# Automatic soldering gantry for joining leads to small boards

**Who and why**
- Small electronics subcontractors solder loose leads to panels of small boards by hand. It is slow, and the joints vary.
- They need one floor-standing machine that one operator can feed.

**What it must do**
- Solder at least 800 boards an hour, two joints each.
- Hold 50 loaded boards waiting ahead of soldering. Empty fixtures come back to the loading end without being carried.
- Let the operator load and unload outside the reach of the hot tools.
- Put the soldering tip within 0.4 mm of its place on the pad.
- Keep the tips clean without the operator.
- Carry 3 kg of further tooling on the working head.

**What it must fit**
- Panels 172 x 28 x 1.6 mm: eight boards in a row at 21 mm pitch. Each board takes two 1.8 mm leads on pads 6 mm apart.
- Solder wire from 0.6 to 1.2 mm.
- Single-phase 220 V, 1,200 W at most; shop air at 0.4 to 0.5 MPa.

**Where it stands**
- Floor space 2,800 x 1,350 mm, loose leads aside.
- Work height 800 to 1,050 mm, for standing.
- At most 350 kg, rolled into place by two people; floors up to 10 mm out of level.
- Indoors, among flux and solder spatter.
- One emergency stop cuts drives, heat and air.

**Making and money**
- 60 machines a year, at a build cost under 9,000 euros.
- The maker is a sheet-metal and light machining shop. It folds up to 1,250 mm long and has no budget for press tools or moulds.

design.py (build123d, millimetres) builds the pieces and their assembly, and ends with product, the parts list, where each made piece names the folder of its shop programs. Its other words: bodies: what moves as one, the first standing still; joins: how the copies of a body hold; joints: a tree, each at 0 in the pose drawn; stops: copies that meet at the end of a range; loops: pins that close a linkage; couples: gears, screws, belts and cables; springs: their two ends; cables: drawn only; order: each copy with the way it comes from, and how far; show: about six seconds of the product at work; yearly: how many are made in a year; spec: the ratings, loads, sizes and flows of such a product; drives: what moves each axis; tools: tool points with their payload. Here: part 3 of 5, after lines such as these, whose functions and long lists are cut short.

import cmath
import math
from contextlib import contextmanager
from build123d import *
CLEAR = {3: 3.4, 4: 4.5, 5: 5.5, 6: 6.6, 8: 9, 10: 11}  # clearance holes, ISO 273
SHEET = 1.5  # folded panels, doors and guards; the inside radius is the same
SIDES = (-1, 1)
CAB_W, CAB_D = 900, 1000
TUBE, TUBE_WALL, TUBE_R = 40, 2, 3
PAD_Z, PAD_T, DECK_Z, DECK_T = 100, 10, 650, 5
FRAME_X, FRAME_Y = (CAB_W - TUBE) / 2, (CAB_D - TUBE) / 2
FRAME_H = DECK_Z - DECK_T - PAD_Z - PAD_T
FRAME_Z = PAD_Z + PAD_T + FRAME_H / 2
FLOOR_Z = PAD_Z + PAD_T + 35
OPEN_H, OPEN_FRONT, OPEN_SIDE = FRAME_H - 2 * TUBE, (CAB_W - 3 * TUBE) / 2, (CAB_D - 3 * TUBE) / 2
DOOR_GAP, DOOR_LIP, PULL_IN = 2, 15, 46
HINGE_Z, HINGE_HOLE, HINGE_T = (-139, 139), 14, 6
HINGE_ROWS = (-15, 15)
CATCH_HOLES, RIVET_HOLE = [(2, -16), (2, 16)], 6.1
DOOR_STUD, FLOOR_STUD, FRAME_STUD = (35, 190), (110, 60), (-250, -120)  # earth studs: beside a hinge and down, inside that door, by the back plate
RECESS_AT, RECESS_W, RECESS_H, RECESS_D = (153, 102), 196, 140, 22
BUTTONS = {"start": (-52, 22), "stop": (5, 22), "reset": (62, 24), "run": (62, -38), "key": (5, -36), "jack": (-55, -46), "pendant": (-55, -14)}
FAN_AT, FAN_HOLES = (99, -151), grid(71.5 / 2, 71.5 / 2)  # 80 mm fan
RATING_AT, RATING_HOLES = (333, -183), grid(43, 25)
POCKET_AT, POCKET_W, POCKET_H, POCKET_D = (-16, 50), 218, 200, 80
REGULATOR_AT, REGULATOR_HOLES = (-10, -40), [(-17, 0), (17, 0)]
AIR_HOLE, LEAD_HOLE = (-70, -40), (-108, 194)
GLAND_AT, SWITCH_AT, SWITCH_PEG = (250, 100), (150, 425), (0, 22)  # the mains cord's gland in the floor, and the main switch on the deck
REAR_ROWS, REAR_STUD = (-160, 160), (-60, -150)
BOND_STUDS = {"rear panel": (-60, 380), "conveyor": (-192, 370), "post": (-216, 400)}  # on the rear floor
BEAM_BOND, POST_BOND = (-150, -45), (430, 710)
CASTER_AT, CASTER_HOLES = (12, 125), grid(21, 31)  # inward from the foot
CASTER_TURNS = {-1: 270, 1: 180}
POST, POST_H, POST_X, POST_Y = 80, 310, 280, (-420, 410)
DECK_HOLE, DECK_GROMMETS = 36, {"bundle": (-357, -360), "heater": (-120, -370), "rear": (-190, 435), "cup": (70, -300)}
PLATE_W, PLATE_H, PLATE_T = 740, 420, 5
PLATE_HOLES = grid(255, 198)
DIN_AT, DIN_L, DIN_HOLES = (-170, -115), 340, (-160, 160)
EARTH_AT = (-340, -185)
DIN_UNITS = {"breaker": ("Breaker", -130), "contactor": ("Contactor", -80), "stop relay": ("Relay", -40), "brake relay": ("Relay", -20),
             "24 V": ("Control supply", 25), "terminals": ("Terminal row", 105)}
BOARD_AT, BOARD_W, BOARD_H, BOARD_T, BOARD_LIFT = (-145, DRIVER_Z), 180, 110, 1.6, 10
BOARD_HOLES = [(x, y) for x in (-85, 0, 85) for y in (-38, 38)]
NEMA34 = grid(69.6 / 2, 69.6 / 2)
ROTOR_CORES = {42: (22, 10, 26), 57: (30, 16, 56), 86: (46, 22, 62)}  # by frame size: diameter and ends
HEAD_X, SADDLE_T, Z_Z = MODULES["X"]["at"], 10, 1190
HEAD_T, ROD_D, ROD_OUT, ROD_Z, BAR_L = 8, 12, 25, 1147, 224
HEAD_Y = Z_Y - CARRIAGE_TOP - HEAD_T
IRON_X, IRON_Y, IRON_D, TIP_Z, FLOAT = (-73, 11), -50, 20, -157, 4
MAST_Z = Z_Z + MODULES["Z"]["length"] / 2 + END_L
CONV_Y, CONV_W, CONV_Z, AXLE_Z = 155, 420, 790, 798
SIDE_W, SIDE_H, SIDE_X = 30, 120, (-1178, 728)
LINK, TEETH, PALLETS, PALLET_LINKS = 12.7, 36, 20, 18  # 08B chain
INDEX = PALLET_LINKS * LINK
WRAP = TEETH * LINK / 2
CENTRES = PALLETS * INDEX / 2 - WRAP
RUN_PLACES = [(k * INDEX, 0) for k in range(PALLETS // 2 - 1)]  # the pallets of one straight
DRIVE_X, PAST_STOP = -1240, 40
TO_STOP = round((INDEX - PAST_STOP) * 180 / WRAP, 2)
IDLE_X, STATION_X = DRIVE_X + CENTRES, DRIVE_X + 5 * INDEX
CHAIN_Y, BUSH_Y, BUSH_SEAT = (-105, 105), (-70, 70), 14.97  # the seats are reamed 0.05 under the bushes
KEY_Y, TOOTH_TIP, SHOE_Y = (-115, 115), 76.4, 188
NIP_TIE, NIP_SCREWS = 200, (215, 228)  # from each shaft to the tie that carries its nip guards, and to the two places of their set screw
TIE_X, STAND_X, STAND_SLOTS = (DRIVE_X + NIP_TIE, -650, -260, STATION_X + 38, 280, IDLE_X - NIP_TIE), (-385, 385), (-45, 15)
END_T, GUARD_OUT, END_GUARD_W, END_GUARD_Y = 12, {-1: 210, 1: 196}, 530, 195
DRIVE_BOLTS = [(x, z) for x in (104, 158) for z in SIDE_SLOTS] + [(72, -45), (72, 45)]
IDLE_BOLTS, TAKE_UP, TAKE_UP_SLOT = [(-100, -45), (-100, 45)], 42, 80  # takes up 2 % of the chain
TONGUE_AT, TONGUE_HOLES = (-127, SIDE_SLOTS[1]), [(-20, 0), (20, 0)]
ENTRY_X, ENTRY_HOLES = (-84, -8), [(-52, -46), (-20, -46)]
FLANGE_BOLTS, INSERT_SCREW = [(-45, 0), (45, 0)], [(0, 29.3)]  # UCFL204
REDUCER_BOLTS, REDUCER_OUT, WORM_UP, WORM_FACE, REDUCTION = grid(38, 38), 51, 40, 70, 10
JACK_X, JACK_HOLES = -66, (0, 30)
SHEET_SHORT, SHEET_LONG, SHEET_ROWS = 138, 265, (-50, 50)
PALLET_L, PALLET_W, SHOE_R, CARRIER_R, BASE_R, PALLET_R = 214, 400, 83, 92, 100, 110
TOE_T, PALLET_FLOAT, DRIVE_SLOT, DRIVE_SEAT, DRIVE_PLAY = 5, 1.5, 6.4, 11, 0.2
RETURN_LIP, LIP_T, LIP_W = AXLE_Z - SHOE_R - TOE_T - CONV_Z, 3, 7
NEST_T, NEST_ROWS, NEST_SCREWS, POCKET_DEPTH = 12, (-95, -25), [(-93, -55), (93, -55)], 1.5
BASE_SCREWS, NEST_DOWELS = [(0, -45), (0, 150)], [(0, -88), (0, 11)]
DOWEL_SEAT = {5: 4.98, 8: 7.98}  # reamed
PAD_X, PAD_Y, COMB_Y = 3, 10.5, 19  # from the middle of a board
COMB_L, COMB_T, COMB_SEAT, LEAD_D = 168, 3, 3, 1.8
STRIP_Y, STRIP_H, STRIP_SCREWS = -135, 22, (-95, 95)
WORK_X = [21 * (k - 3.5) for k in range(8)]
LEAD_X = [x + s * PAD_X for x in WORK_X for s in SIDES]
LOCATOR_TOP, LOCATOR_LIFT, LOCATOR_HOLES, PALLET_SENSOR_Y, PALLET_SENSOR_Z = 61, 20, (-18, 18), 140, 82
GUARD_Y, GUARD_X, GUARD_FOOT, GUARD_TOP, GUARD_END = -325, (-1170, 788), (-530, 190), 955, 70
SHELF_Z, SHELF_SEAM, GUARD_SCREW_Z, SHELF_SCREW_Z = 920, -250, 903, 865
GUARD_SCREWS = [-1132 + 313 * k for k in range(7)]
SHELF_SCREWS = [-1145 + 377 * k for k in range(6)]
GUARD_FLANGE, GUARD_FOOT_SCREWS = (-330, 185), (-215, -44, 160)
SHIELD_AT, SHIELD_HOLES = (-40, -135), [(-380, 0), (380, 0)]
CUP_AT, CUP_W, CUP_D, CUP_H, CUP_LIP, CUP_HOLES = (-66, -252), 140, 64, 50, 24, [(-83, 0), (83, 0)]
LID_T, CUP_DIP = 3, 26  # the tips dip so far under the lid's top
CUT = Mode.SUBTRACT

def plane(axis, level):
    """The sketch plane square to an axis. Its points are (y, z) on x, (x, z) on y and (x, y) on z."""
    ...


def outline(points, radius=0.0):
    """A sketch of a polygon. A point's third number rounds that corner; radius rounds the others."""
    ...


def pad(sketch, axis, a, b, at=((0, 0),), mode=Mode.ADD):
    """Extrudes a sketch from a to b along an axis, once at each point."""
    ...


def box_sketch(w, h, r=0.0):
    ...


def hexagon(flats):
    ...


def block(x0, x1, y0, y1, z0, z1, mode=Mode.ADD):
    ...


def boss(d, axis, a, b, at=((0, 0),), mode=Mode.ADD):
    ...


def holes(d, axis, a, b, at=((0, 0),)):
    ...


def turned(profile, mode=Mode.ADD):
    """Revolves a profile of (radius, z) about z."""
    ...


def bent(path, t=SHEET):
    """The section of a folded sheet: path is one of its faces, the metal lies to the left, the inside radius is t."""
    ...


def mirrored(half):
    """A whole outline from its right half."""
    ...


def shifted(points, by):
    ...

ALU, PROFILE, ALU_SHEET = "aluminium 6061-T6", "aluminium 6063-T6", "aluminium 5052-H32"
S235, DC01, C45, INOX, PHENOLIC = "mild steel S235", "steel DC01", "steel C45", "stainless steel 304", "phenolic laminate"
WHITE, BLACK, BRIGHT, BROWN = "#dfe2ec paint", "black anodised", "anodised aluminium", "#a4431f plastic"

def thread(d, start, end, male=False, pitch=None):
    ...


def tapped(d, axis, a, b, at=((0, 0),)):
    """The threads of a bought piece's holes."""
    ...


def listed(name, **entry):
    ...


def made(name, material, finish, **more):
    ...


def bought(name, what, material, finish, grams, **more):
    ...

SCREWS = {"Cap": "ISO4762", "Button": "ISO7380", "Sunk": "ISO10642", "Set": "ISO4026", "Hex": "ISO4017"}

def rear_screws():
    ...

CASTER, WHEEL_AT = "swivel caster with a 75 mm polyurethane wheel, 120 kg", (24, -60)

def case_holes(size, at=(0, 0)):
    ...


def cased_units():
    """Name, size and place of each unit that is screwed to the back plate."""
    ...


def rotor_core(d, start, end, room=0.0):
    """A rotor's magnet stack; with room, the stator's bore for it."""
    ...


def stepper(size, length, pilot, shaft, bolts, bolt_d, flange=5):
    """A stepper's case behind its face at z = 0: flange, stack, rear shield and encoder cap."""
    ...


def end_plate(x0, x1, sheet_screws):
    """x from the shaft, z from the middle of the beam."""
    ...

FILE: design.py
@made("Drive end plate", ALU, BRIGHT)
def make_drive_end_plate():
    with BuildPart() as p:
        end_plate(-90, 175, [length - 9 - GUARD_OUT[-1] for length in (SHEET_SHORT, SHEET_LONG)])
        holes(CLEAR[6], "y", -END_T, END_T, DRIVE_BOLTS + shifted(REDUCER_BOLTS, (0, AXLE_Z - CONV_Z)))
    return p.part


@made("Tension end plate", ALU, BRIGHT)
def make_tension_end_plate():
    with BuildPart() as p:
        end_plate(-157, 75, [GUARD_OUT[1] + 9 - SHEET_SHORT])
        pad(box_sketch(TAKE_UP_SLOT, 8.6, 4.3), "y", -END_T, END_T, shifted(IDLE_BOLTS, (TAKE_UP_SLOT / 2 - TAKE_UP - 3, 0)), CUT)
        holes(5, "y", -END_T, END_T, [(JACK_X, z) for z in JACK_HOLES] + ENTRY_HOLES)
        holes(3, "y", -END_T, END_T, shifted(TONGUE_HOLES, TONGUE_AT))
    return p.part


@bought("Guide tongue", "parallel key DIN 6885 F 8 x 7 x 56, for two holding screws", "steel", "steel", 23)
def make_guide_tongue():  # runs in the beam's slot and keeps a slackened tension end plate level
    with BuildPart() as p:
        pad(box_sketch(56, 8), "z", 0, 7)
        holes(CLEAR[3], "z", 0, 7, TONGUE_HOLES)
        holes(6, "z", 4.6, 7, TONGUE_HOLES)
    return p.part


@made("Nip guard", ALU, BLACK)
def make_nip_guard():  # fills the chain's loop behind a sprocket; its fork slides on a tie as the chain is taken up
    top, low, back = CONV_Z - AXLE_Z + 20.4, CONV_Z - AXLE_Z - 20, NIP_TIE + TAKE_UP + 14
    with BuildPart() as p:
        pad(outline([(54, 62, 1), (100, 62), (150, top + 20), (back, top + 20), (back, top), (NIP_TIE - 30, top), (NIP_TIE - 30, low), (back, low), (back, low - 20),
                     (150, low - 20), (100, -62), (54, -62, 1)], 2), "y", -END_T / 2, END_T / 2)
        holes(160, "y", -END_T, END_T)
        holes(6, "z", top, top + 20, [(x, 0) for x in NIP_SCREWS])
    return p.part


@made("Jack block", S235, "zinc steel")
def make_jack_block():
    with BuildPart() as p:
        block(-6, 6, -12.5, 12.5, -8, 38)
        holes(CLEAR[5], "y", -13, 13, [(0, z) for z in JACK_HOLES])
    return p.part


FLANGE_BEARING = "flange ball bearing unit UCFL204, sealed, with set screws"


@bought("Flange housing", FLANGE_BEARING, "cast iron", "#30343a paint", 300)
def make_flange_housing():
    with BuildPart() as p:
        pad(outline([(70, 0, 11), (0, 34, 30), (-70, 0, 11), (0, -34, 30)]), "z", 0, 11)
        boss(56, "z", 11, 25.5)
        holes(30.1, "z", 0, 26)
        holes(36.1, "z", 7.95, 22.05)
        holes(12, "z", 0, 11, FLANGE_BOLTS)
    return p.part


@bought("Flange insert", FLANGE_BEARING, "steel", "steel", 150, threads=[t for axis in "xy" for t in tapped(6, axis, 15, 10, INSERT_SCREW)])
def make_flange_insert():
    with BuildPart() as p:
        turned([(10, 2.3), (15, 2.3), (15, 8), (18, 8), (18, 22), (15, 22), (15, 33.3), (10, 33.3)])
        for axis in "xy":
            holes(6, axis, 0, 16, INSERT_SCREW)
    return p.part


def conveyor_shaft(end):
    """20 h7, with DIN 6885 keyways in line."""
    start = -CONV_W / 2 - 8
    turned([(0, start), (9, start), (10, start + 1), *end])


def keyways(at, floor):
    pad(box_sketch(6, 25, 3), "x", floor, 11, [(0, z) for z in at], CUT)


@made("Drive shaft", C45, "blackened steel")
def make_drive_shaft():
    step, end = CONV_W / 2 + END_T + 2, CONV_W / 2 + END_T + 80
    with BuildPart() as p:
        conveyor_shaft([(10, step - 0.5), (9.5, step), (9, step), (9, end - 1), (8, end), (0, end)])
        keyways(KEY_Y, 6.5)
        keyways([CONV_W / 2 + END_T + REDUCER_OUT], 5.5)
    return p.part


@made("Tension shaft", C45, "blackened steel")
def make_tension_shaft():
    end = CONV_W / 2 + 8
    with BuildPart() as p:
        conveyor_shaft([(10, end - 1), (9, end), (0, end)])
        keyways(KEY_Y, 6.5)
    return p.part


@bought("Key", "parallel key DIN 6885 A 6 x 6 x 25", "steel", "steel", 7)
def make_key():
    with BuildPart() as p:
        pad(box_sketch(6, 25, 3), "x", 0, 6)
    return p.part


@bought("Sprocket", "sprocket 08B, 36 hardened teeth, 20 bore with keyway", "steel", "blackened steel", 1150, threads=tapped(6, "x", 25, 12.8, [(0, 14)]))
def make_sprocket():
    with BuildPart() as p:
        boss(2 * TOOTH_TIP, "z", -3.6, 3.6)
        gap = outline([(78, -5.6), (78, 5.6), (68.6, 3.2, 3.5), (68.6, -3.2, 3.5)])
        pad(Sketch([Rot(0, 0, k * 360 / TEETH) * gap for k in range(TEETH)]), "z", -4, 4, mode=CUT)
        boss(50, "z", 3.6, 24)
        holes(20.02, "z", -4, 24)
        block(0, 12.8, -3.01, 3.01, -4, 24, CUT)
        holes(6, "x", 0, 25, [(0, 14)])
    return p.part


CHAIN = "roller chain 08B, 360 links, with an attachment at every eighteenth"


@bought("Roller chain", CHAIN, "steel", "blackened steel", 2600)
def make_roller_chain():  # its links are drawn as one band astride the teeth
    with BuildPart() as p:
        with BuildSketch(Plane.XZ):
            SlotCenterToCenter(CENTRES, 2 * 78.7)
            SlotCenterToCenter(CENTRES, 2 * 67, mode=CUT)
        extrude(amount=7, both=True)
        with BuildSketch(Plane.XZ):
            SlotCenterToCenter(CENTRES, 2 * TOOTH_TIP + 0.1)
        extrude(amount=3.9, both=True, mode=CUT)
    return p.part


def attachments(places):
    half = [(9, CARRIER_R), (9, 64.5), (5, 64.5), (5, 66.6), (7.1, 66.6), (7.1, 78.8)]
    for x, _ in places:
        pad(outline(mirrored(half)), "x", x - 6, x + 6)
    holes(5, "z", 82, CARRIER_R, places)


@bought("Chain lug", "attachment link for 08B chain, tapped M5", "steel", "blackened steel", 22, threads=tapped(5, "z", CARRIER_R, 82))
def make_chain_lug():
    with BuildPart() as p:
        attachments([(0, 0)])
    return p.part


@bought("Chain strand", "outer plates and attachment links of 08B chain, tapped M5", "steel", "blackened steel", 520, threads=tapped(5, "z", CARRIER_R, 82, RUN_PLACES))
def make_chain_strand():  # what travels with the pallets of one straight; the plates are drawn as two strips
    with BuildPart() as p:
        pad(box_sketch(1.5, 8), "x", 0, RUN_PLACES[-1][0], [(s * 7.85, WRAP / math.pi) for s in SIDES])
        attachments(RUN_PLACES)
    return p.part


REDUCER = "worm gearbox reducer size 040, 10:1, 18 hollow shaft, output flange, NEMA 34 input"


@bought("Reducer case", REDUCER, "aluminium", "#8d97a3 paint", 1500,
        threads=tapped(6, "y", -REDUCER_OUT, 10 - REDUCER_OUT, REDUCER_BOLTS) + tapped(6, "x", WORM_FACE, WORM_FACE - 12, shifted(NEMA34, (0, WORM_UP))))
def make_reducer_case():
    with BuildPart() as p:
        pad(box_sketch(100, 121, 10), "y", -36, 36, [(0, 10.5)])
        boss(70, "y", -41, 39)
        pad(box_sketch(96, 96, 8), "y", -REDUCER_OUT, 10 - REDUCER_OUT)
        boss(56, "x", 50, 58, [(0, WORM_UP)])
        pad(box_sketch(86, 86, 6), "x", WORM_FACE - 12, WORM_FACE, [(0, WORM_UP)])
        holes(73.05, "x", WORM_FACE - 2, WORM_FACE, [(0, WORM_UP)])
        holes(30.1, "y", -REDUCER_OUT, 39)
        holes(58.1, "y", -10.05, 10.05)
        holes(21.1, "x", -42, WORM_FACE, [(0, WORM_UP)])
        holes(32.1, "x", 33.95, 44.05, [(0, WORM_UP)])
        holes(6, "y", -REDUCER_OUT, 10 - REDUCER_OUT, REDUCER_BOLTS)
        holes(6, "x", WORM_FACE - 12, WORM_FACE, shifted(NEMA34, (0, WORM_UP)))
    return p.part


@bought("Reducer wheel", REDUCER, "bronze", "steel", 550)
def make_reducer_wheel():
    with BuildPart() as p:
        boss(30, "y", -39, 39)
        boss(58, "y", -10, 10)
        holes(18.02, "y", -39, 39)
        block(0, 11.8, -39, 39, -3.01, 3.01, CUT)
    return p.part


@bought("Reducer worm", REDUCER, "steel", "steel", 250)
def make_reducer_worm():
    with BuildPart() as p:
        boss(21, "x", -41.9, WORM_FACE - 4)
        boss(32, "x", 34, 44)  # thrust bearing
        holes(14.02, "x", WORM_FACE - 34, WORM_FACE)
        block(WORM_FACE - 34, WORM_FACE, -2.51, 2.51, 0, 9.2, CUT)
    return p.part


CONVEYOR_MOTOR = "closed-loop stepper motor NEMA 34, 4.5 N m, 48 V 6 A, 1000-line encoder"


@bought("Conveyor motor", CONVEYOR_MOTOR, "steel", "black paint", 1900)
def make_conveyor_motor():
    with BuildPart() as p:
        stepper(86, 105, 73, 14, NEMA34, CLEAR[6], 10)
    return p.part


@bought("Conveyor rotor", CONVEYOR_MOTOR, "steel", "steel", 600)
def make_conveyor_rotor():  # with its key
    with BuildPart() as p:
        boss(14, "z", -32, 94.9)
        rotor_core(*ROTOR_CORES[86])
        block(0, 9, -2.5, 2.5, -30, -6)
    return p.part


def side_sheet(length):
    pad(bent([(0, 16), (0, -SHEET), (length, -SHEET)]), "z", -63, 63)
    holes(CLEAR[4], "y", -SHEET, 0, [(length - 9, z) for z in SHEET_ROWS])


@made("Long side sheet", INOX, "stainless steel")
def make_long_side_sheet():
    with BuildPart() as p:
        side_sheet(SHEET_LONG)
    return p.part

@made("Short side sheet", INOX, "stainless steel")
def make_short_side_sheet():
    with BuildPart() as p:
        side_sheet(SHEET_SHORT)
    return p.part


@made("End guard", INOX, "stainless steel")
def make_end_guard():
    with BuildPart() as p:
        pad(bent([(18, -104), (0, -66), (0, 66), (18, 108)]), "y", -END_GUARD_W / 2, END_GUARD_W / 2)
        corners = [e for e in p.edges() if abs(e.length - SHEET) < 0.01 and abs(e.center().Z) > 100]
        fillet(corners, 8)
    return p.part


@made("Front guard", INOX, "stainless steel")
def make_front_guard():
    top, (left, right), rise = GUARD_TOP - DECK_Z, GUARD_X, 2 * SHEET + 2
    with BuildPart() as p:
        pad(outline([(GUARD_FOOT[0], rise), (GUARD_FOOT[1], rise), (right, top - GUARD_END, 6), (right, top, 6), (left, top, 6), (left, top - GUARD_END, 6)]), "y", 0, SHEET)
        pad(bent([(-24, 0), (SHEET, 0), (SHEET, 20)]), "x", *GUARD_FLANGE)
        holes(CLEAR[5], "y", 0, SHEET, [(x, GUARD_SCREW_Z - DECK_Z) for x in GUARD_SCREWS])
        holes(CLEAR[5], "z", 0, SHEET, [(x, -14) for x in GUARD_FOOT_SCREWS])
    return p.part


def on_shelf(side, points):
    """The points that lie on the left or the right half of the shelf."""
    return [at for at in points if side * (at[0] - SHELF_SEAM) > 0]


def shelf(side):  # in two lengths
    front, back = GUARD_Y + SHEET, CONV_Y - CONV_W / 2
    pad(bent([(back, -65), (back, 0), (front, 0), (front, -35)]), "x", SHELF_SEAM, GUARD_X[side > 0])
    holes(6.4, "y", front, front + SHEET, on_shelf(side, [(x, GUARD_SCREW_Z - SHELF_Z) for x in GUARD_SCREWS]))
    holes(CLEAR[5], "y", back - SHEET, back, on_shelf(side, [(x, SHELF_SCREW_Z - SHELF_Z) for x in SHELF_SCREWS]))
    holes(6.4, "z", -SHEET, 0, on_shelf(side, shifted(SHIELD_HOLES, SHIELD_AT) + shifted(CUP_HOLES, CUP_AT)))


@made("Left shelf", INOX, "stainless steel")
def make_left_shelf():
    with BuildPart() as p:
        shelf(-1)
    return p.part


@made("Right shelf", INOX, "stainless steel")
def make_right_shelf():
    with BuildPart() as p:
        shelf(1)
        pad(box_sketch(CUP_W + 4, CUP_D + 2, 2), "z", -SHEET, 0, [CUP_AT], CUT)  # the cleaning cup hangs here
        holes(12, "z", -SHEET, 0, [DECK_GROMMETS["cup"]])
    return p.part


@made("Spatter plate", PHENOLIC, "#b0184c plastic")
def make_spatter_plate():
    with BuildPart() as p:
        pad(box_sketch(840, 150, 6), "z", 0, 10)
        holes(7, "z", 0, 10, SHIELD_HOLES)
    return p.part


@made("Cleaning cup", INOX, "stainless steel")
def make_cleaning_cup():  # the tips are blown clean in it; it hangs by its lips and is lifted out to be emptied
    x, y, floor, notch = CUP_W / 2, CUP_D / 2, SHEET - CUP_H, 2 * SHEET + 0.5
    with BuildPart() as p:
        pad(bent([(-x - CUP_LIP, 0), (-x, 0), (-x, floor), (x, floor), (x, 0), (x + CUP_LIP, 0)]), "y", notch - y, y - notch)
        pad(bent([(-y, SHEET), (-y, floor), (y, floor), (y, SHEET)]), "x", notch - x, x - notch)
        for s in SIDES:  # the walls close the corners
            block(-x, x, s * (y - SHEET), s * y, floor + notch, SHEET)
            block(s * (x - SHEET), s * x, SHEET + 0.2 - y, y - SHEET - 0.2, floor + notch, SHEET - notch)
        holes(9.5, "z", 0, SHEET, CUP_HOLES)
    return p.part


@made("Cup lid", INOX, "stainless steel")
def make_cup_lid():  # with a slot for each tip and its needle
    with BuildPart() as p:
        pad(box_sketch(CUP_W + 2 * CUP_LIP, CUP_D + 12, 4), "z", -LID_T, 0)
        pad(box_sketch(14, 34, 7), "z", -LID_T, 0, [(x - sum(IRON_X) / 2, -10) for x in IRON_X], CUT)
        holes(9.5, "z", -LID_T, 0, CUP_HOLES)
        holes(10.5, "z", -LID_T, 0)
    return p.part


@bought("Blow nozzle", "two-way air jet, bulkhead M10, with a throttle and a push-in elbow for a 6 mm tube", "brass", "chrome", 30, threads=[thread(10, (0, 0, 0), (0, 0, -10), True)])
def make_blow_nozzle():  # its jets point 15 degrees down, at the ends of the tips
    with BuildPart() as p:
        turned([(0, -16), (4, -16), (4, -10), (5, -10), (5, 0), (6, 0), (6, 17), (4, 17), (4, 24), (0, 24)])
        pad(hexagon(14), "z", 0, 4)
        boss(10, "y", -20, 0, [(0, 11)])
        holes(4, "y", -20, 0, [(0, 11)])
        holes(6, "y", -20, -10, [(0, 11)])
        holes(4.5, "z", -14, 14)
        for s in SIDES:
            with Locations(Pos(0, 0, -12) * Rot(0, s * 105, 0) * Pos(0, 0, 3)):
                Cylinder(0.75, 6, mode=CUT)
    return p.part


# ---------------------------------------------------------------- pallets: z from the line between the shafts


@made("Pallet base", PHENOLIC, BROWN)
def make_pallet_base():
    with BuildPart() as p:
        pad(outline(mirrored([(PALLET_L / 2 - 14, -PALLET_W / 2), (PALLET_L / 2, 14 - PALLET_W / 2), (PALLET_L / 2, PALLET_W / 2, 8)])), "z", BASE_R, PALLET_R)
        holes(CLEAR[5], "z", BASE_R, PALLET_R, BASE_SCREWS + NEST_DOWELS)
        holes(9.5, "z", PALLET_R - 5.5, PALLET_R, BASE_SCREWS)
        holes(DRIVE_SEAT + 2 * PALLET_FLOAT, "z", BASE_R, PALLET_R, [(0, y) for y in CHAIN_Y])
        holes(15.2, "z", BASE_R, PALLET_R, [(0, y) for y in BUSH_Y])
        holes(5, "z", BASE_R, PALLET_R, [(x, STRIP_Y) for x in STRIP_SCREWS] + NEST_SCREWS)
    return p.part


def panel_outline(play=0.0):
    """Its cut corner lets a panel into its pocket one way round only."""
    x, y, key = 86 + play, 14 + play, 8
    return outline([(-x, -y), (x - key, -y), (x, key - y), (x, y), (-x, y)], 3.5)


@made("Pallet nest", PHENOLIC, BROWN)
def make_pallet_nest():
    """Two dowels tie its pockets to the carrier's bushes."""
    with BuildPart() as p:
        pad(box_sketch(200, 136, 4), "z", 0, NEST_T, [(0, -50)])
        pad(panel_outline(0.1), "z", NEST_T - POCKET_DEPTH, NEST_T, [(0, y) for y in NEST_ROWS], CUT)
        pad(box_sketch(COMB_L + 1, 0.9 * COMB_T, 0.45 * COMB_T), "z", NEST_T - COMB_SEAT, NEST_T, [(0, y + COMB_Y) for y in NEST_ROWS], CUT)  # squeezes a comb by a tenth
        holes(CLEAR[5], "z", 0, NEST_T, NEST_SCREWS)
        holes(5.05, "z", 0, NEST_T, NEST_DOWELS)
        holes(DRIVE_SEAT, "z", 0, NEST_T, [(0, CHAIN_Y[0])])  # the way to the front drive screw
    return p.part


@made("Lead comb", "silicone", "black rubber")
def make_lead_comb():  # each slit grips a lead and lays its bare end on its pad
    gap = LEAD_D - 0.3
    with BuildPart() as p:
        block(-COMB_L / 2, COMB_L / 2, -COMB_T / 2, COMB_T / 2, -COMB_SEAT, 4)
        pad(outline(mirrored([(gap / 2, 0, 0.5), (gap / 2, 2.8), (1.6, 4)])), "y", -COMB_T, COMB_T, [(x, 0) for x in LEAD_X], CUT)
    return p.part


@made("Pallet strip", PHENOLIC, BROWN)
def make_pallet_strip():
    with BuildPart() as p:
        pad(box_sketch(PALLET_L, 30, 2), "z", 0, STRIP_H)
        block(-83, 83, -15, 15, 0, 9, CUT)
        holes(CLEAR[5], "z", 0, STRIP_H, [(x, 0) for x in STRIP_SCREWS])
        holes(9.5, "z", STRIP_H - 7, STRIP_H, [(x, 0) for x in STRIP_SCREWS])
    return p.part


@made("Pallet carrier", ALU, BLACK)
def make_pallet_carrier():
    """The chains draw it by two shoulder screws in slots, and stop 1.5 short: the locating pins then shift one pallet, and not the chains."""
    lugs = [(0, y) for y in CHAIN_Y]
    with BuildPart() as p:
        block(-15, 15, -SHOE_Y, SHOE_Y, CARRIER_R, BASE_R)
        pad(box_sketch(DRIVE_SLOT + 2 * PALLET_FLOAT, DRIVE_SLOT, DRIVE_SLOT / 2), "z", CARRIER_R, BASE_R, lugs, CUT)
        pad(box_sketch(DRIVE_SEAT + 2 * PALLET_FLOAT, DRIVE_SEAT, DRIVE_SEAT / 2), "z", BASE_R - DRIVE_PLAY, BASE_R, lugs, CUT)  # play under their heads
        holes(5, "z", CARRIER_R, BASE_R, BASE_SCREWS)
        holes(DOWEL_SEAT[5], "z", CARRIER_R, BASE_R, NEST_DOWELS)
        holes(BUSH_SEAT, "z", CARRIER_R, BASE_R, [(0, y) for y in BUSH_Y])
        for s in SIDES:
            holes(4, "y", s * SHOE_Y, s * (SHOE_Y - 16), [(0, BASE_R - 4)])
    return p.part


@bought("Drive screw", "shoulder screw 6 x 8, M5", "steel", "steel", 5, threads=[thread(5, (0, 0, 0), (0, 0, -8), True)])
def make_drive_screw():
    with BuildPart() as p:
        turned([(0, -8), (2, -8), (2.5, -7.5), (2.5, 0), (2.99, 0), (2.99, 8), (5, 8), (5, 12.5), (0, 12.5)])
        pad(hexagon(3), "z", 10, 13, mode=CUT)
    return p.part


@made("Pallet shoe", "acetal (POM)", "white plastic")
def make_pallet_shoe():
    """Its toe is ramped by 4 at each end, and so finds its way on to the return rail and under the keeper."""
    with BuildPart() as p:
        block(-32, 32, 0, 14, SHOE_R, BASE_R)
        pad(outline(mirrored([(32, SHOE_R), (32, SHOE_R + 1), (16, SHOE_R + TOE_T)])), "y", -6, 0)
        holes(CLEAR[4], "y", 0, 14, [(0, BASE_R - 4)])
    return p.part


@bought("Locating bush", "hardened press-fit bush DIN 179, 10 x 15 x 12", "steel", "steel", 9)
def make_locating_bush():
    with BuildPart() as p:
        turned([(5.01, 1), (6, 0), (7.51, 0), (7.51, 11.5), (7.2, 12), (5.01, 12)])
    return p.part


@bought("Work panel", "panel of eight small boards to be soldered", "FR4", "#b9b23a plastic", 16, prop=True)
def make_work_panel():
    with BuildPart() as p:
        pad(panel_outline(), "z", 0, 1.6)
        pad(box_sketch(3, 22), "z", 0, 1.6, [(x + 10.5, 0) for x in WORK_X[:-1]], CUT)
        pad(box_sketch(11, 11), "z", 1.6, 8, [(x, -5) for x in WORK_X])
    return p.part


@bought("Work leads", "taped set of eight twin leads to be soldered", "PVC", "#5a2430 plastic", 6, prop=True)
def make_work_leads():
    """The tape lies against the comb, which sets how far the bare ends reach on to the pads."""
    tape, bare = COMB_Y + COMB_T / 2, PAD_Y + 4
    with BuildPart() as p:
        block(-82, 82, tape, tape + 10, 0, 2)
        boss(LEAD_D, "y", bare, tape, [(x, LEAD_D / 2 + 0.05) for x in LEAD_X])
        boss(0.8, "y", PAD_Y - 2.5, bare, [(x, 0.5) for x in LEAD_X])
        for k, x in enumerate(WORK_X):
            lean, high = 18 + 11 * k % 28, 26 + 7 * k % 10
            lead = [(0, 0.5), (-lean / 3, high * 0.65), (-lean, high)]
            pad(outline(lead + [(a + 1.8, b + 1.4 * (b > 1)) for a, b in lead[::-1]]), "y", tape + 2 + 4 * (k % 2), tape + 5 + 4 * (k % 2), [(x, 0)])
    return p.part


LOCATOR = "guided air cylinder, 20 bore x 20 stroke, with speed controls and a reed switch at each end"


@bought("Locator cylinder", LOCATOR, "aluminium", "aluminium", 480)
def make_locator_cylinder():
    with BuildPart() as p:
        pad(box_sketch(36, 83, 2), "z", -15, 48)
        holes(10.1, "z", -15, 48, [(0, -30), (0, 30)])
        holes(10.1, "z", 30, 48)
        holes(20.1, "z", 0, 10 + LOCATOR_LIFT)
        holes(CLEAR[6], "x", -18, 18, [(y, 0) for y in LOCATOR_HOLES])
        holes(11, "x", -18, -15, [(y, 0) for y in LOCATOR_HOLES])
    return p.part


@bought("Locator piston", LOCATOR, "steel", "steel", 220, threads=tapped(5, "z", LOCATOR_TOP, LOCATOR_TOP - 8, [(0, y) for y in LOCATOR_HOLES]))
def make_locator_piston():
    with BuildPart() as p:
        pad(box_sketch(30, 81, 2), "z", LOCATOR_TOP - 8, LOCATOR_TOP)
        boss(10, "z", 0, LOCATOR_TOP - 8, [(0, -30), (0, 0), (0, 30)])
        boss(20, "z", 0, 10)
        holes(5, "z", LOCATOR_TOP - 8, LOCATOR_TOP, [(0, y) for y in LOCATOR_HOLES])
    return p.part


@made("Pin bar", ALU, BRIGHT)
def make_pin_bar():
    with BuildPart() as p:
        block(-10, 10, -82, 82, 0, 10)
        holes(CLEAR[5], "z", 0, 10, [(0, y) for y in LOCATOR_HOLES])
        holes(7, "z", 0, 10, [(0, y) for y in BUSH_Y])
    return p.part


PIN_THREAD = [thread(6, (0, 0, -8), (0, 0, -19), True)]


def locating_pin():
    turned([(0, -19), (2.5, -19), (3, -18.5), (3, -8), (3.49, -8), (3.49, 0), (6.5, 0), (6.5, 4), (4.98, 4), (4.98, 19), (2.5, 25), (0, 25)])


@bought("Round pin", "hardened locating pin 10 g6, tapered nose, shank 7 with M6", "steel", "steel", 20, threads=PIN_THREAD)
def make_round_pin():
    with BuildPart() as p:
        locating_pin()
    return p.part


@bought("Diamond pin", "hardened locating pin 10 g6, relieved, tapered nose, shank 7 with M6", "steel", "steel", 17, threads=PIN_THREAD)
def make_diamond_pin():
    with BuildPart() as p:
        locating_pin()
        pad(box_sketch(12, 4), "z", 4, 25, [(0, -5), (0, 5)], CUT)
    return p.part


@made("Sensor plate", ALU_SHEET, BRIGHT)
def make_sensor_plate():
    with BuildPart() as p:
        pad(box_sketch(20, 100, 3), "x", -3, 0, [(0, 40)])
        holes(CLEAR[6], "x", -3, 0)
        holes(3, "x", -3, 0, [(0, PALLET_SENSOR_Z)])
    return p.part


# ---------------------------------------------------------------- assembly: places, bodies, joins and order

PLACES, BODIES, JOINS, JOINTS, STOPS, LOOPS, COUPLES, SPRINGS, ORDER = {}, {"frame": []}, [], [], [], [], [], [], []
OPEN_GROUPS = [ORDER]
WAYS = {"+x": (1, 0, 0), "-x": (-1, 0, 0), "+y": (0, 1, 0), "-y": (0, -1, 0), "+z": (0, 0, 1), "-z": (0, 0, -1)}
FACING = {"+x": Rot(0, 90, 0), "-x": Rot(0, -90, 0), "+y": Rot(-90, 0, 0), "-y": Rot(90, 0, 0), "+z": Rot(0, 0, 0), "-z": Rot(180, 0, 0)}  # turns a piece's z that way


def signed(side, axis):
    return ("+" if side > 0 else "-") + axis


def numbers(vector):
    return [round(v, 3) for v in vector]


def join(first, second, how):
    JOINS.append([first, second, how])


class Site:
    """A frame of reference on one body. What is put there is placed, counted to the body and entered in the order."""

    def __init__(self, place=Location(), body="frame"):
        self.place, self.body = place, body

    def at(self, place=Location(), body=None):
        return Site(self.place * place, body or self.body)

    def point(self, *xyz):
        return numbers((self.place * Pos(*xyz)).position)

    def way(self, way):
        """A direction, given by its name or as a vector."""
        heading = Vector(WAYS[way] if isinstance(way, str) else way).normalized()
        return numbers((self.place * Pos(heading)).position - self.place.position)

    def copy(self, piece, place=Location()):
        PLACES.setdefault(piece, []).append(self.place * place)
        name = f"{piece}-{len(PLACES[piece])}"
        BODIES.setdefault(self.body, []).append(name)
        return name

    def step(self, copies, way, travel=60):
        """way: the side that they come from, a list of moves from their place outward, or how they are laid in place."""
        if isinstance(way, list):
            how = {"path": [[far * v for v in self.way(side)] for side, far in way]}
        else:
            how = {"from": self.way(way), "travel": travel} if way in WAYS else {"in_place": way}
        OPEN_GROUPS[-1].append({"put": list(copies), **how})
        return copies

    def put(self, piece, place=Location(), way="+z", travel=60):
        return self.step([self.copy(piece, place)], way, travel)[0]

    def put_all(self, piece, places, way="+z", travel=60):
        return self.step([self.copy(piece, place) for place in places], way, travel)

    def unit(self, pieces, place=Location(), way="+z", travel=60):
        return self.step([self.copy(piece, place) for piece in pieces], way, travel)

    def on_face(self, piece, way, level, at, travel=30, via=()):
        """Pieces that stand with their z toward way on the face at level. via: the further moves of their way out."""
        spots = [(plane(way[1], level).location * Pos(*p)).position for p in at]
        return self.put_all(piece, [Pos(spot) * FACING[way] for spot in spots], [(way, travel), *via] if via else way, travel)

    def screws(self, kind, d, length, way, level, at=((0, 0),), via=()):
        """Set screws, and all screws on the gantry and the pallets, go in with medium threadlocker."""
        name = f"{kind} screw M{d}x{length}"
        listed(name, bought=f"{SCREWS[kind]} M{d}x{length}", finish="zinc steel")
        return self.on_face(name, way, level, at, length + 2, via)

    def joint(self, name, kind, moves, at, way, **more):
        JOINTS.append({"name": name, "type": kind, "on": self.body, "moves": moves, "at": self.point(*at), "axis": self.way(way), **more})

    @contextmanager
    def group(self, name, way, travel=100):
        """What is put inside is built aside, and then comes in as one."""
        OPEN_GROUPS.append([])
        yield
        steps = OPEN_GROUPS.pop()
        OPEN_GROUPS[-1].append({"group": name, "steps": steps})
        self.step(["@" + name], way, travel)


def frame_at(origin, x, z):
    return Plane(origin, WAYS[x], WAYS[z]).location


WORLD = Site()
POCKET_WALL = WORLD.at(frame_at((-CAB_W / 2, FRAME_Y / 2, FRAME_Z), "+y", "-z"))
POCKET = POCKET_WALL.at(Pos(POCKET_AT[0], SHEET + POCKET_D, POCKET_AT[1]) * Rot(0, 0, 180))
REAR_WALL = WORLD.at(Pos(0, CAB_D / 2, FRAME_Z))
FLOORS = {s: WORLD.at(Pos(0, s * FRAME_Y / 2, FLOOR_Z) * Rot(-90, 0, 0)) for s in SIDES}
PANEL = WORLD.at(Pos(0, -TUBE / 2 - PLATE_T, FRAME_Z))
HINGE_X, HINGE_Y = CAB_W / 2 - TUBE - DOOR_GAP / 2, CAB_D / 2 - TUBE - DOOR_GAP / 2
CONTROL_DOOR = WORLD.at(frame_at((-HINGE_X, -CAB_D / 2, FRAME_Z), "+x", "+z"), "control door")
DOORS = [("Control door", OPEN_FRONT, CONTROL_DOOR),
         ("Front door", OPEN_FRONT, WORLD.at(frame_at((HINGE_X, -CAB_D / 2, FRAME_Z), "-x", "-z"), "front door")),
         ("Side door", OPEN_SIDE, WORLD.at(frame_at((-CAB_W / 2, -HINGE_Y, FRAME_Z), "+y", "-z"), "left door")),
         ("Side door", OPEN_SIDE, WORLD.at(frame_at((CAB_W / 2, -HINGE_Y, FRAME_Z), "+y", "+z"), "right door"))]
JAMB_HOLES = [(-HINGE_HOLE, z + row) for z in HINGE_Z for row in HINGE_ROWS]
RECESS = CONTROL_DOOR.at(Pos(RECESS_AT[0], RECESS_D, RECESS_AT[1]))
CONVEYOR = WORLD.at(Pos(0, CONV_Y, CONV_Z))
LOCATOR_SITE = CONVEYOR.at(Pos(STATION_X, 0, 0))
BRIDGE, SADDLE, SLIDE = (WORLD.at(body=name) for name in ("bridge", "saddle", "head"))
MAST = SADDLE.at(Pos(HEAD_X, HEAD_Y, MAST_Z))
ROD = SLIDE.at(Pos(HEAD_X, HEAD_Y - ROD_OUT, ROD_Z))
HANDS = {-1: "left", 1: "right"}


def downward(leaf):
    """Which way a door's own z runs down: the doors are turned over to change hands."""
    return round(leaf.way("-z")[2])


def catch_site(opening, leaf):
    return leaf.at(Pos(opening - DOOR_GAP / 2 - 14, TUBE / 2, 0), "frame")


def fit_rivet_nuts(site, way, level, at, tube):
    for nut in site.on_face("Rivet nut", way, level, at, 12):
        join(nut, tube, "crimp")


def fit_earth_stud(site, way, level, at, sheet):
    """A stud of its own for one earth wire, with the wire's lug and a lock nut."""
    out = 1 if way[0] == "+" else -1
    join(*site.on_face("Earth stud", way, level, [at]), sheet, "weld")
    site.on_face("Earth lug", way, level + out, [at])
    site.on_face("Lock nut M4", way, level + 2 * out, [at])


def fit_cabinet():
    """MIG-welded frame, stitch-welded deck and panels; then feet and casters."""
    low, high = FRAME_Z - (FRAME_H - TUBE) / 2, FRAME_Z + (FRAME_H - TUBE) / 2
    uprights, side_tubes, cross_tubes, mullions = {}, {}, {}, {}

    def side_frame(s):
        uprights[s, -1] = WORLD.put("Front upright", Pos(s * FRAME_X, -FRAME_Y, FRAME_Z) * Rot(0, 0, 45 + 45 * s))
        for z in (low, high):
            side_tubes[s, z] = WORLD.put("Side tube", Pos(s * FRAME_X, 0, z) * Rot(0, 0, 90 * s) * Rot(0, 90, 0), "+y")
        mullions[s, 0] = WORLD.put("Mullion", Pos(s * FRAME_X, 0, FRAME_Z) * Rot(0, 0, 90 * s), signed(s, "x"))
        uprights[s, 1] = WORLD.put("Rear upright", Pos(s * FRAME_X, FRAME_Y, FRAME_Z), "+y")
        for z in (low, high):
            for other in (uprights[s, -1], mullions[s, 0], uprights[s, 1]):
                join(side_tubes[s, z], other, "weld")

    side_frame(-1)
    for row in (-1, 0, 1):
        for z in (low, high):
            cross_tubes[row, z] = WORLD.put("Cross tube", Pos(0, row * FRAME_Y, z) * Rot(0, 90, 0), "+x")
        places = [Pos(x, 0, FRAME_Z) for x, z in PLATE_HOLES if z > 0] if row == 0 else [Pos(0, row * FRAME_Y, FRAME_Z)]
        for post in WORLD.put_all("Mullion" if row else "Plate post", places, "+y"):
            mullions[0, row] = post
            for z in (low, high):
                join(post, cross_tubes[row, z], "weld")
    with WORLD.group("right side frame", "+x"):
        side_frame(1)
    for (row, z), tube in cross_tubes.items():
        for s in SIDES:
            join(tube, uprights[s, row] if row else side_tubes[s, z], "weld")
    for (sx, sy), upright in uprights.items():
        place = frame_at((sx * FRAME_X, sy * FRAME_Y, PAD_Z + PAD_T / 2), signed(-sx, "x"), signed(sx * sy, "z"))
        with WORLD.group(f"foot plate {len(PLACES.get('Foot plate', [])) + 1}", "-z"):
            plate = WORLD.put("Foot plate", place)
            join(WORLD.put("Weld nut", Pos(sx * FRAME_X, sy * FRAME_Y, PAD_Z + PAD_T)), plate, "weld")
        join(plate, upright, "weld")
        join(plate, side_tubes[sx, low], "weld")
    deck = WORLD.put("Deck", Pos(0, 0, DECK_Z))
    for tube in [cross_tubes[row, high] for row in (-1, 0, 1)] + [side_tubes[s, high] for s in SIDES]:
        join(deck, tube, "weld")
    for s, floor in FLOORS.items():
        sheet = floor.put("Floor sheet", way="-y", travel=30)
        for row in (0, s):
            join(sheet, cross_tubes[row, low], "weld")
    with POCKET_WALL.group("pocket wall", "-y", 120):
        join(POCKET_WALL.put("Pocket panel"), POCKET.put("Pocket", way="-y"), "weld")
    WORLD.put("Side panel", frame_at((CAB_W / 2, FRAME_Y / 2, FRAME_Z), "+y", "+z"), "+x")
    for z in (low, high):
        join("Pocket panel-1", side_tubes[-1, z], "weld")
        join("Side panel-1", side_tubes[1, z], "weld")
    fit_earth_stud(WORLD, "+z", FLOOR_Z, FRAME_STUD, "Floor sheet-1")
    for at in BOND_STUDS.values():
        fit_earth_stud(WORLD, "+z", FLOOR_Z, at, "Floor sheet-2")
    for k, tube in enumerate((uprights[-1, 1], mullions[0, 1], uprights[1, 1])):
        fit_rivet_nuts(REAR_WALL, "+y", 0, rear_screws()[2 * k:2 * k + 2], tube)
    for (_, opening, leaf), s, shuts_on in zip(DOORS, SIDES * 2, ((0, -1), (0, -1), (-1, 0), (1, 0))):
        jamb, down = leaf.at(body="frame"), downward(leaf)
        fit_earth_stud(jamb, signed(-down, "z"), down * (FRAME_Z - FLOOR_Z), FLOOR_STUD, "Floor sheet-1")
        fit_rivet_nuts(jamb, "-y", 0, JAMB_HOLES, uprights[s, -1])
        fit_rivet_nuts(catch_site(opening, leaf), "-x", 14, CATCH_HOLES, mullions[shuts_on])
    for k in range(2):
        fit_rivet_nuts(PANEL, "-y", PLATE_T, PLATE_HOLES[2 * k:2 * k + 2], f"Plate post-{k + 1}")
    for sx, sy in uprights:
        foot = WORLD.at(Pos(sx * FRAME_X, sy * FRAME_Y, 0))
        with foot.group(f"foot {len(PLACES.get('Foot pad', [])) + 1}", "-z"):
            foot.unit(["Levelling foot", "Foot pad"])
            foot.put("Foot nut", Pos(0, 0, PAD_Z - 8))
        caster = foot.at(Pos(-sx * CASTER_AT[0], -sy * CASTER_AT[1], PAD_Z))
        swivel = Rot(0, 0, CASTER_TURNS[sx])
        caster.step([caster.copy("Caster plate"), caster.copy("Caster fork", swivel), caster.copy("Caster wheel", swivel * Pos(0, *WHEEL_AT) * FACING["+x"])], "-z")
        caster.screws("Button", 6, 12, "-z", -3, CASTER_HOLES)
    WORLD.on_face("Deck grommet", "+z", DECK_Z, DECK_GROMMETS.values())
    POCKET_WALL.on_face("Lead gland", "+y", SHEET, [LEAD_HOLE], 100)
    POCKET_WALL.on_face("Lead gland nut", "-y", 0, [LEAD_HOLE])
    POCKET.on_face("Panel grommet", "+y", SHEET, [AIR_HOLE], 100)
    POCKET.put("Air regulator", Pos(REGULATOR_AT[0], SHEET, REGULATOR_AT[1]), "+y", 100)
    POCKET.screws("Button", 4, 8, "-y", 0, shifted(REGULATOR_HOLES, REGULATOR_AT))
    for floor, piece in zip(FLOORS.values(), ("Blanking cap", "Cable gland")):
        floor.on_face(piece, "+y", SHEET, [GLAND_AT])
        floor.on_face("Gland nut", "-y", 0, [GLAND_AT])


def fit_main_switch():
    WORLD.on_face("Main switch handle", "+z", DECK_Z, [SWITCH_AT])
    WORLD.on_face("Main switch", "-z", DECK_Z - DECK_T, [SWITCH_AT], 60, [("+y", 200)])


def fit_rear_panel():
    with REAR_WALL.group("rear panel", "+y"):
        fit_earth_stud(REAR_WALL, "-y", 0, REAR_STUD, REAR_WALL.put("Rear panel"))
    REAR_WALL.screws("Button", 4, 12, "+y", SHEET, rear_screws())


BONDS = {"conveyor": CONVEYOR.at(frame_at((BEAM_BOND[0], CONV_W / 2, BEAM_BOND[1]), "-x", "+y")), "post": WORLD.at(frame_at((POST / 2 - POST_X, *POST_BOND), "+y", "+x"))}


def fit_bonds():
    for bond in BONDS.values():
        bond.put("Bonding lug", travel=30)
        bond.screws("Button", 6, 8, "+z", 1)


def fit_electrics():
    """The back plate is wired on the bench and goes in by the right side door."""
    with PANEL.group("back plate", [("-y", 60), ("+x", 900)]):
        PANEL.put("Back plate")
        for name, size, (x, z) in cased_units():
            PANEL.put(name, Pos(x, 0, z), "-y", 120)
        PANEL.screws("Button", 4, 6, "-y", -2, [h for _, size, at in cased_units() for h in case_holes(size, at)])
        din = PANEL.at(Pos(DIN_AT[0], 0, DIN_AT[1]))
        rail = din.put("DIN rail", way="-y", travel=120)
        din.screws("Button", 4, 6, "-y", -1, [(x, 0) for x in DIN_HOLES])
        for name, x in DIN_UNITS.values():
            join(din.put(name, Pos(x, 0, 0), "-y", 120), rail, "snap")
        PANEL.on_face("Earth lug", "-y", 0, [EARTH_AT])
        PANEL.screws("Button", 4, 6, "-y", -1, [EARTH_AT])
        PANEL.on_face("Board spacer", "-y", 0, shifted(BOARD_HOLES, BOARD_AT))
        PANEL.on_face("Motion board", "-y", -BOARD_LIFT, [BOARD_AT], 120)
        PANEL.screws("Button", 3, 6, "-y", -BOARD_LIFT - BOARD_T, shifted(BOARD_HOLES, BOARD_AT))
    PANEL.screws("Button", 4, 16, "-y", 0, PLATE_HOLES)


def fit_controls():
    """Buttons, sockets and fan in the left front door."""
    join(RECESS.put("Button recess", Pos(0, SHEET, 0) * Rot(0, 0, 180), "+y"), "Control door-1", "weld")
    heads = {"start": "Green button", "run": "Green button", "reset": "Yellow button", "stop": "Stop button", "key": "Key switch"}
    for name, at in BUTTONS.items():
        RECESS.on_face(heads.get(name, "Panel socket"), "-y", 0, [at], 50)
        RECESS.on_face("Stop contact block" if name == "stop" else "Contact block" if name in heads else "Socket nut", "+y", SHEET, [at])
        if name not in heads:
            RECESS.on_face("Pendant plug" if name == "pendant" else "Socket cap", "-y", 0, [at], 50)
    fan = CONTROL_DOOR.at(Pos(FAN_AT[0], 0, FAN_AT[1]))
    fan.put("Fan", Pos(0, SHEET, 0), "+y")
    fan.put("Fan guard", way="-y")
    fan.screws("Button", 4, 12, "-y", -1.6, FAN_HOLES)


def fit_doors():
    for _, opening, leaf in DOORS:
        catch = catch_site(opening, leaf)
        STOPS.append({"joint": leaf.body, "at": 0, "between": [catch.put("Door catch", way="-y")]})
        catch.screws("Cap", 4, 25, "-x", 0, CATCH_HOLES, [("-x", 20), ("-y", 100)])
    for (piece, opening, leaf), shut in zip(DOORS, STOPS[-len(DOORS):]):
        jamb = leaf.at(body="frame")
        with leaf.group(leaf.body, "-y", 150):
            sheet = leaf.put(piece)
            fit_earth_stud(leaf, "+y", SHEET, (DOOR_STUD[0], downward(leaf) * DOOR_STUD[1]), sheet)
            if piece == "Control door":
                fit_controls()
            if piece == "Front door":
                rating = leaf.at(Pos(RATING_AT[0], 0, RATING_AT[1]))
                rating.put("Rating plate", way="-y")
                rating.screws("Button", 3, 8, "-y", -0.8, RATING_HOLES)
                rating.on_face("Lock nut M3", "+y", SHEET, RATING_HOLES)
            join(leaf.put("Flush pull", Pos(opening - PULL_IN, 0, 0), "-y"), sheet, "snap")
            for z in HINGE_Z:
                hinge = leaf.step([leaf.copy("Hinge door leaf", Pos(0, 0, z)), jamb.copy("Hinge frame leaf", Pos(0, 0, z))], "-y")
                leaf.screws("Button", 4, 6, "+y", SHEET, [(HINGE_HOLE, z + row) for row in HINGE_ROWS])
        jamb.screws("Sunk", 4, 16, "-y", -HINGE_T, JAMB_HOLES)
        shut["between"].insert(0, sheet)
        jamb.joint(leaf.body, "hinge", leaf.body, (0, -HINGE_T, 0), "-z", range=[0, 180], holds_by="hand")  # shut, its magnet holds it
        STOPS.append({"joint": leaf.body, "at": 180, "between": hinge})


def pallet_pose(run):
    """Where a pallet stands after run mm of chain from the top of the drive sprocket: x of its origin, and its turn."""
    run %= PALLETS * INDEX
    back = run >= CENTRES + WRAP
    run -= back * (CENTRES + WRAP)
    straight = min(run, CENTRES)
    return (IDLE_X - straight if back else DRIVE_X + straight), 180 * (back + (run - straight) / WRAP)


PALLET_RUNS = [PAST_STOP + k * INDEX for k in range(PALLETS)]
# At every stop a pallet stands at each end of each straight, so within one step a pallet either slides or turns.
# The first pallet of each stretch that moves as one:
STRETCHES = {0: "upper run", PALLETS // 2 - 1: "falling pallet", PALLETS // 2: "lower run", PALLETS - 1: "rising pallet"}


def pallet_site(k):
    x, turn = pallet_pose(PALLET_RUNS[k])
    return WORLD.at(Pos(x, CONV_Y, AXLE_Z) * Rot(0, turn, 0), STRETCHES[max(first for first in STRETCHES if first <= k)])


def fit_shaft(x, piece, plate, body):
    """A conveyor shaft with its sprockets, and on each end a plate with its bearing."""
    fixed = WORLD.at(Pos(x, CONV_Y, AXLE_Z))
    axle = fixed.at(body=body)
    shaft = axle.put(piece, FACING["+y"])
    for s, y, key_y in zip(SIDES, CHAIN_Y, KEY_Y):
        out, inward = signed(s, "y"), signed(-s, "y")
        axle.put("Key", Pos(6.5, key_y, 0) * FACING["+y"], "+x")
        sprocket = axle.put("Sprocket", Pos(0, y, 0) * FACING[out], out, 220)
        axle.screws("Set", 6, 12, "+x", 24.5, [(y + s * 14, 0)])
        with fixed.group(f"{body} {'rear' if s > 0 else 'front'} plate", out, 150):
            fixed.put(plate, Pos(0, s * (CONV_W + END_T) / 2, CONV_Z - AXLE_Z))
            seat = Pos(0, s * CONV_W / 2, 0) * FACING[inward]
            fixed.step([fixed.copy("Flange housing", seat), axle.copy("Flange insert", seat)], inward)
            fixed.screws("Cap", 10, 22, inward, s * (CONV_W / 2 - 11), FLANGE_BOLTS)
            if plate == "Tension end plate":
                jack = fixed.at(Pos(JACK_X, s * (CONV_W / 2 - 12.5), CONV_Z - AXLE_Z))
                jack.put("Jack block", way=inward)
                jack.screws("Cap", 5, 35, inward, -s * 12.5, [(0, z) for z in JACK_HOLES])
                face = fixed.at(Pos(0, s * CONV_W / 2, CONV_Z - AXLE_Z))
                face.on_face("Guide tongue", inward, 0, [TONGUE_AT])
                face.screws("Cap", 3, 10, inward, -s * 4.6, shifted(TONGUE_HOLES, TONGUE_AT))
                face.put("Rear entry rail" if s > 0 else "Front entry rail", Pos(0, -s * SIDE_W, 0), inward)
                face.screws("Cap", 5, 45, inward, -s * (SIDE_W + LIP_T), ENTRY_HOLES)
        for way in ("+x", "+y"):
            axle.at(seat).screws("Set", 6, 6, way, 16, INSERT_SCREW)
    fixed.joint(body, "hinge", body, (0, 0, 0), "+y")
    return sprocket


def fit_conveyor_drive():
    gearbox = WORLD.at(Pos(DRIVE_X, CONV_Y + CONV_W / 2 + END_T + REDUCER_OUT, AXLE_Z))
    wheel, worm = gearbox.at(body="conveyor"), gearbox.at(Pos(0, 0, WORM_UP), "conveyor rotor")
    wheel.put("Key", Pos(5.5, 0, 0) * FACING["+y"], "+x")
    with gearbox.group("conveyor drive", "+y", 120):
        gearbox.step([gearbox.copy("Reducer case"), wheel.copy("Reducer wheel"), worm.copy("Reducer worm")], "+y")
        face = frame_at((WORM_FACE, 0, 0), "+z", "+x")
        worm.step([worm.at(body="frame").copy("Conveyor motor", face), worm.copy("Conveyor rotor", face)], "+x")
        gearbox.screws("Cap", 6, 20, "+x", WORM_FACE + 10, shifted(NEMA34, (0, WORM_UP)))
    gearbox.screws("Cap", 6, 20, "-y", -REDUCER_OUT - END_T, REDUCER_BOLTS)
    gearbox.joint("conveyor rotor", "hinge", "conveyor rotor", (0, 0, WORM_UP), "+x")
    COUPLES.append({"follows": "conveyor rotor", "drive": "conveyor", "ratio": REDUCTION, "between": ["Reducer worm-1", "Reducer wheel-1"], "unit": True})

def fit_locator():
    """The locating cylinder and the pallet sensor, on the tie under the station."""
    face, pins = TIE_X[3] - STATION_X - 20, LOCATOR_SITE.at(body="locator")
    CONVEYOR.put("Cross tie", Pos(TIE_X[3], 0, 0))
    LOCATOR_SITE.put_all("Slot nut", [frame_at((face, y, 0), "+y", "-x") for y in (*LOCATOR_HOLES, PALLET_SENSOR_Y)], "+y", 230)
    LOCATOR_SITE.step([LOCATOR_SITE.copy("Locator cylinder"), pins.copy("Locator piston")], "-x")
    LOCATOR_SITE.screws("Cap", 6, 40, "-x", -15, [(y, 0) for y in LOCATOR_HOLES])
    with pins.group("pin bar", "+z"):
        pins.put("Pin bar", Pos(0, 0, LOCATOR_TOP))
        for piece, y in zip(("Round pin", "Diamond pin"), BUSH_Y):
            pins.put(piece, Pos(0, y, LOCATOR_TOP + 10))
        pins.on_face("Lock nut M6", "-z", LOCATOR_TOP, [(0, y) for y in BUSH_Y])
    pins.screws("Button", 5, 16, "+z", LOCATOR_TOP + 10, [(0, y) for y in LOCATOR_HOLES])
    sensor = LOCATOR_SITE.at(Pos(face, PALLET_SENSOR_Y, 0))
    sensor.put("Sensor plate", way="-x")
    sensor.screws("Button", 6, 10, "-x", -3)
    sensor.put("Proximity switch", Pos(-3, 0, PALLET_SENSOR_Z) * Rot(0, 0, -90), "-x")
    sensor.screws("Cap", 3, 10, "-x", -10, [(0, PALLET_SENSOR_Z)])
    LOCATOR_SITE.joint("locator", "slide", "locator", (0, 0, 20), "+z", range=[0, LOCATOR_LIFT], after={"conveyor": TO_STOP})
    STOPS.extend({"joint": "locator", "at": end, "between": ["Locator piston-1", "Locator cylinder-1"]} for end in (0, LOCATOR_LIFT))


def fit_attachments(first, sprocket):
    """The chains' attachment links on one stretch, and how they move through one step."""
    pallet = pallet_site(first)
    if pallet.body.endswith("run"):
        piece, kind, at, way, per_mm = "Chain strand", "slide", (0, 0, SHOE_R), "+x", 1
    else:
        piece, kind, at, way, per_mm = "Chain lug", "hinge", (0, 0, 0), "+y", 180 / WRAP
    _, link = pallet.put_all(piece, [Pos(0, y, 0) for y in CHAIN_Y], "opened")  # they come riveted in the chain
    pallet.at(body="frame").joint(pallet.body, kind, pallet.body, at, way, range=numbers((-PAST_STOP * per_mm, (INDEX - PAST_STOP) * per_mm)))
    COUPLES.append({"follows": pallet.body, "drive": "conveyor", "ratio": round(per_mm * WRAP / 180, 4), "between": [link, sprocket], "belt": "Roller chain-2"})


def fit_pallet(k):
    pallet = pallet_site(k)
    x, turn = pallet_pose(PALLET_RUNS[k])
    way = [("+z", 80)]
    if turn == 180:  # the returning ones slide in along their rails, and the one at the station under its keepers
        way = [("+x", x - DRIVE_X + 300)]
    elif abs(x - STATION_X) < INDEX / 2:
        way = [("+x", 80), *way]
    with pallet.group(pallet.body, way):
        carrier = pallet.put("Pallet carrier")
        bushes = pallet.put_all("Locating bush", [Pos(0, y, CARRIER_R) for y in BUSH_Y], "-z", 20)
        for piece in bushes + pallet.on_face("Nest dowel", "+z", CARRIER_R, NEST_DOWELS):
            join(piece, carrier, "press")
        for s in SIDES:
            pallet.put("Pallet shoe", Pos(0, s * SHOE_Y, 0) * Rot(0, 0, 90 - 90 * s), signed(s, "y"), 20)
            pallet.screws("Button", 4, 25, signed(s, "y"), s * (SHOE_Y + 14), [(0, BASE_R - 4)])
        pallet.put("Pallet base", travel=20)
        pallet.screws("Cap", 5, 12, "+z", PALLET_R - 5.5, BASE_SCREWS)
        nest, _ = pallet.step([pallet.copy("Pallet nest", Pos(0, 0, PALLET_R)), pallet.copy("Pallet strip", Pos(0, STRIP_Y, PALLET_R))], "+z", 20)
        pallet.screws("Cap", 5, 20, "+z", PALLET_R + NEST_T, NEST_SCREWS)
        pallet.screws("Cap", 5, 25, "+z", PALLET_R + STRIP_H - 7, [(a, STRIP_Y) for a in STRIP_SCREWS])
        for comb in pallet.on_face("Lead comb", "+z", PALLET_R + NEST_T, [(0, y + COMB_Y) for y in NEST_ROWS]):
            join(comb, nest, "press")
    pallet.on_face("Drive screw", "+z", CARRIER_R, [(0, y) for y in CHAIN_Y], 45)
    if turn == 0:
        for piece, depth in (("Work panel", POCKET_DEPTH), ("Work leads", 0)):
            for work in pallet.on_face(piece, "+z", PALLET_R + NEST_T - depth, [(0, y) for y in NEST_ROWS]):
                join(work, nest, "rests")
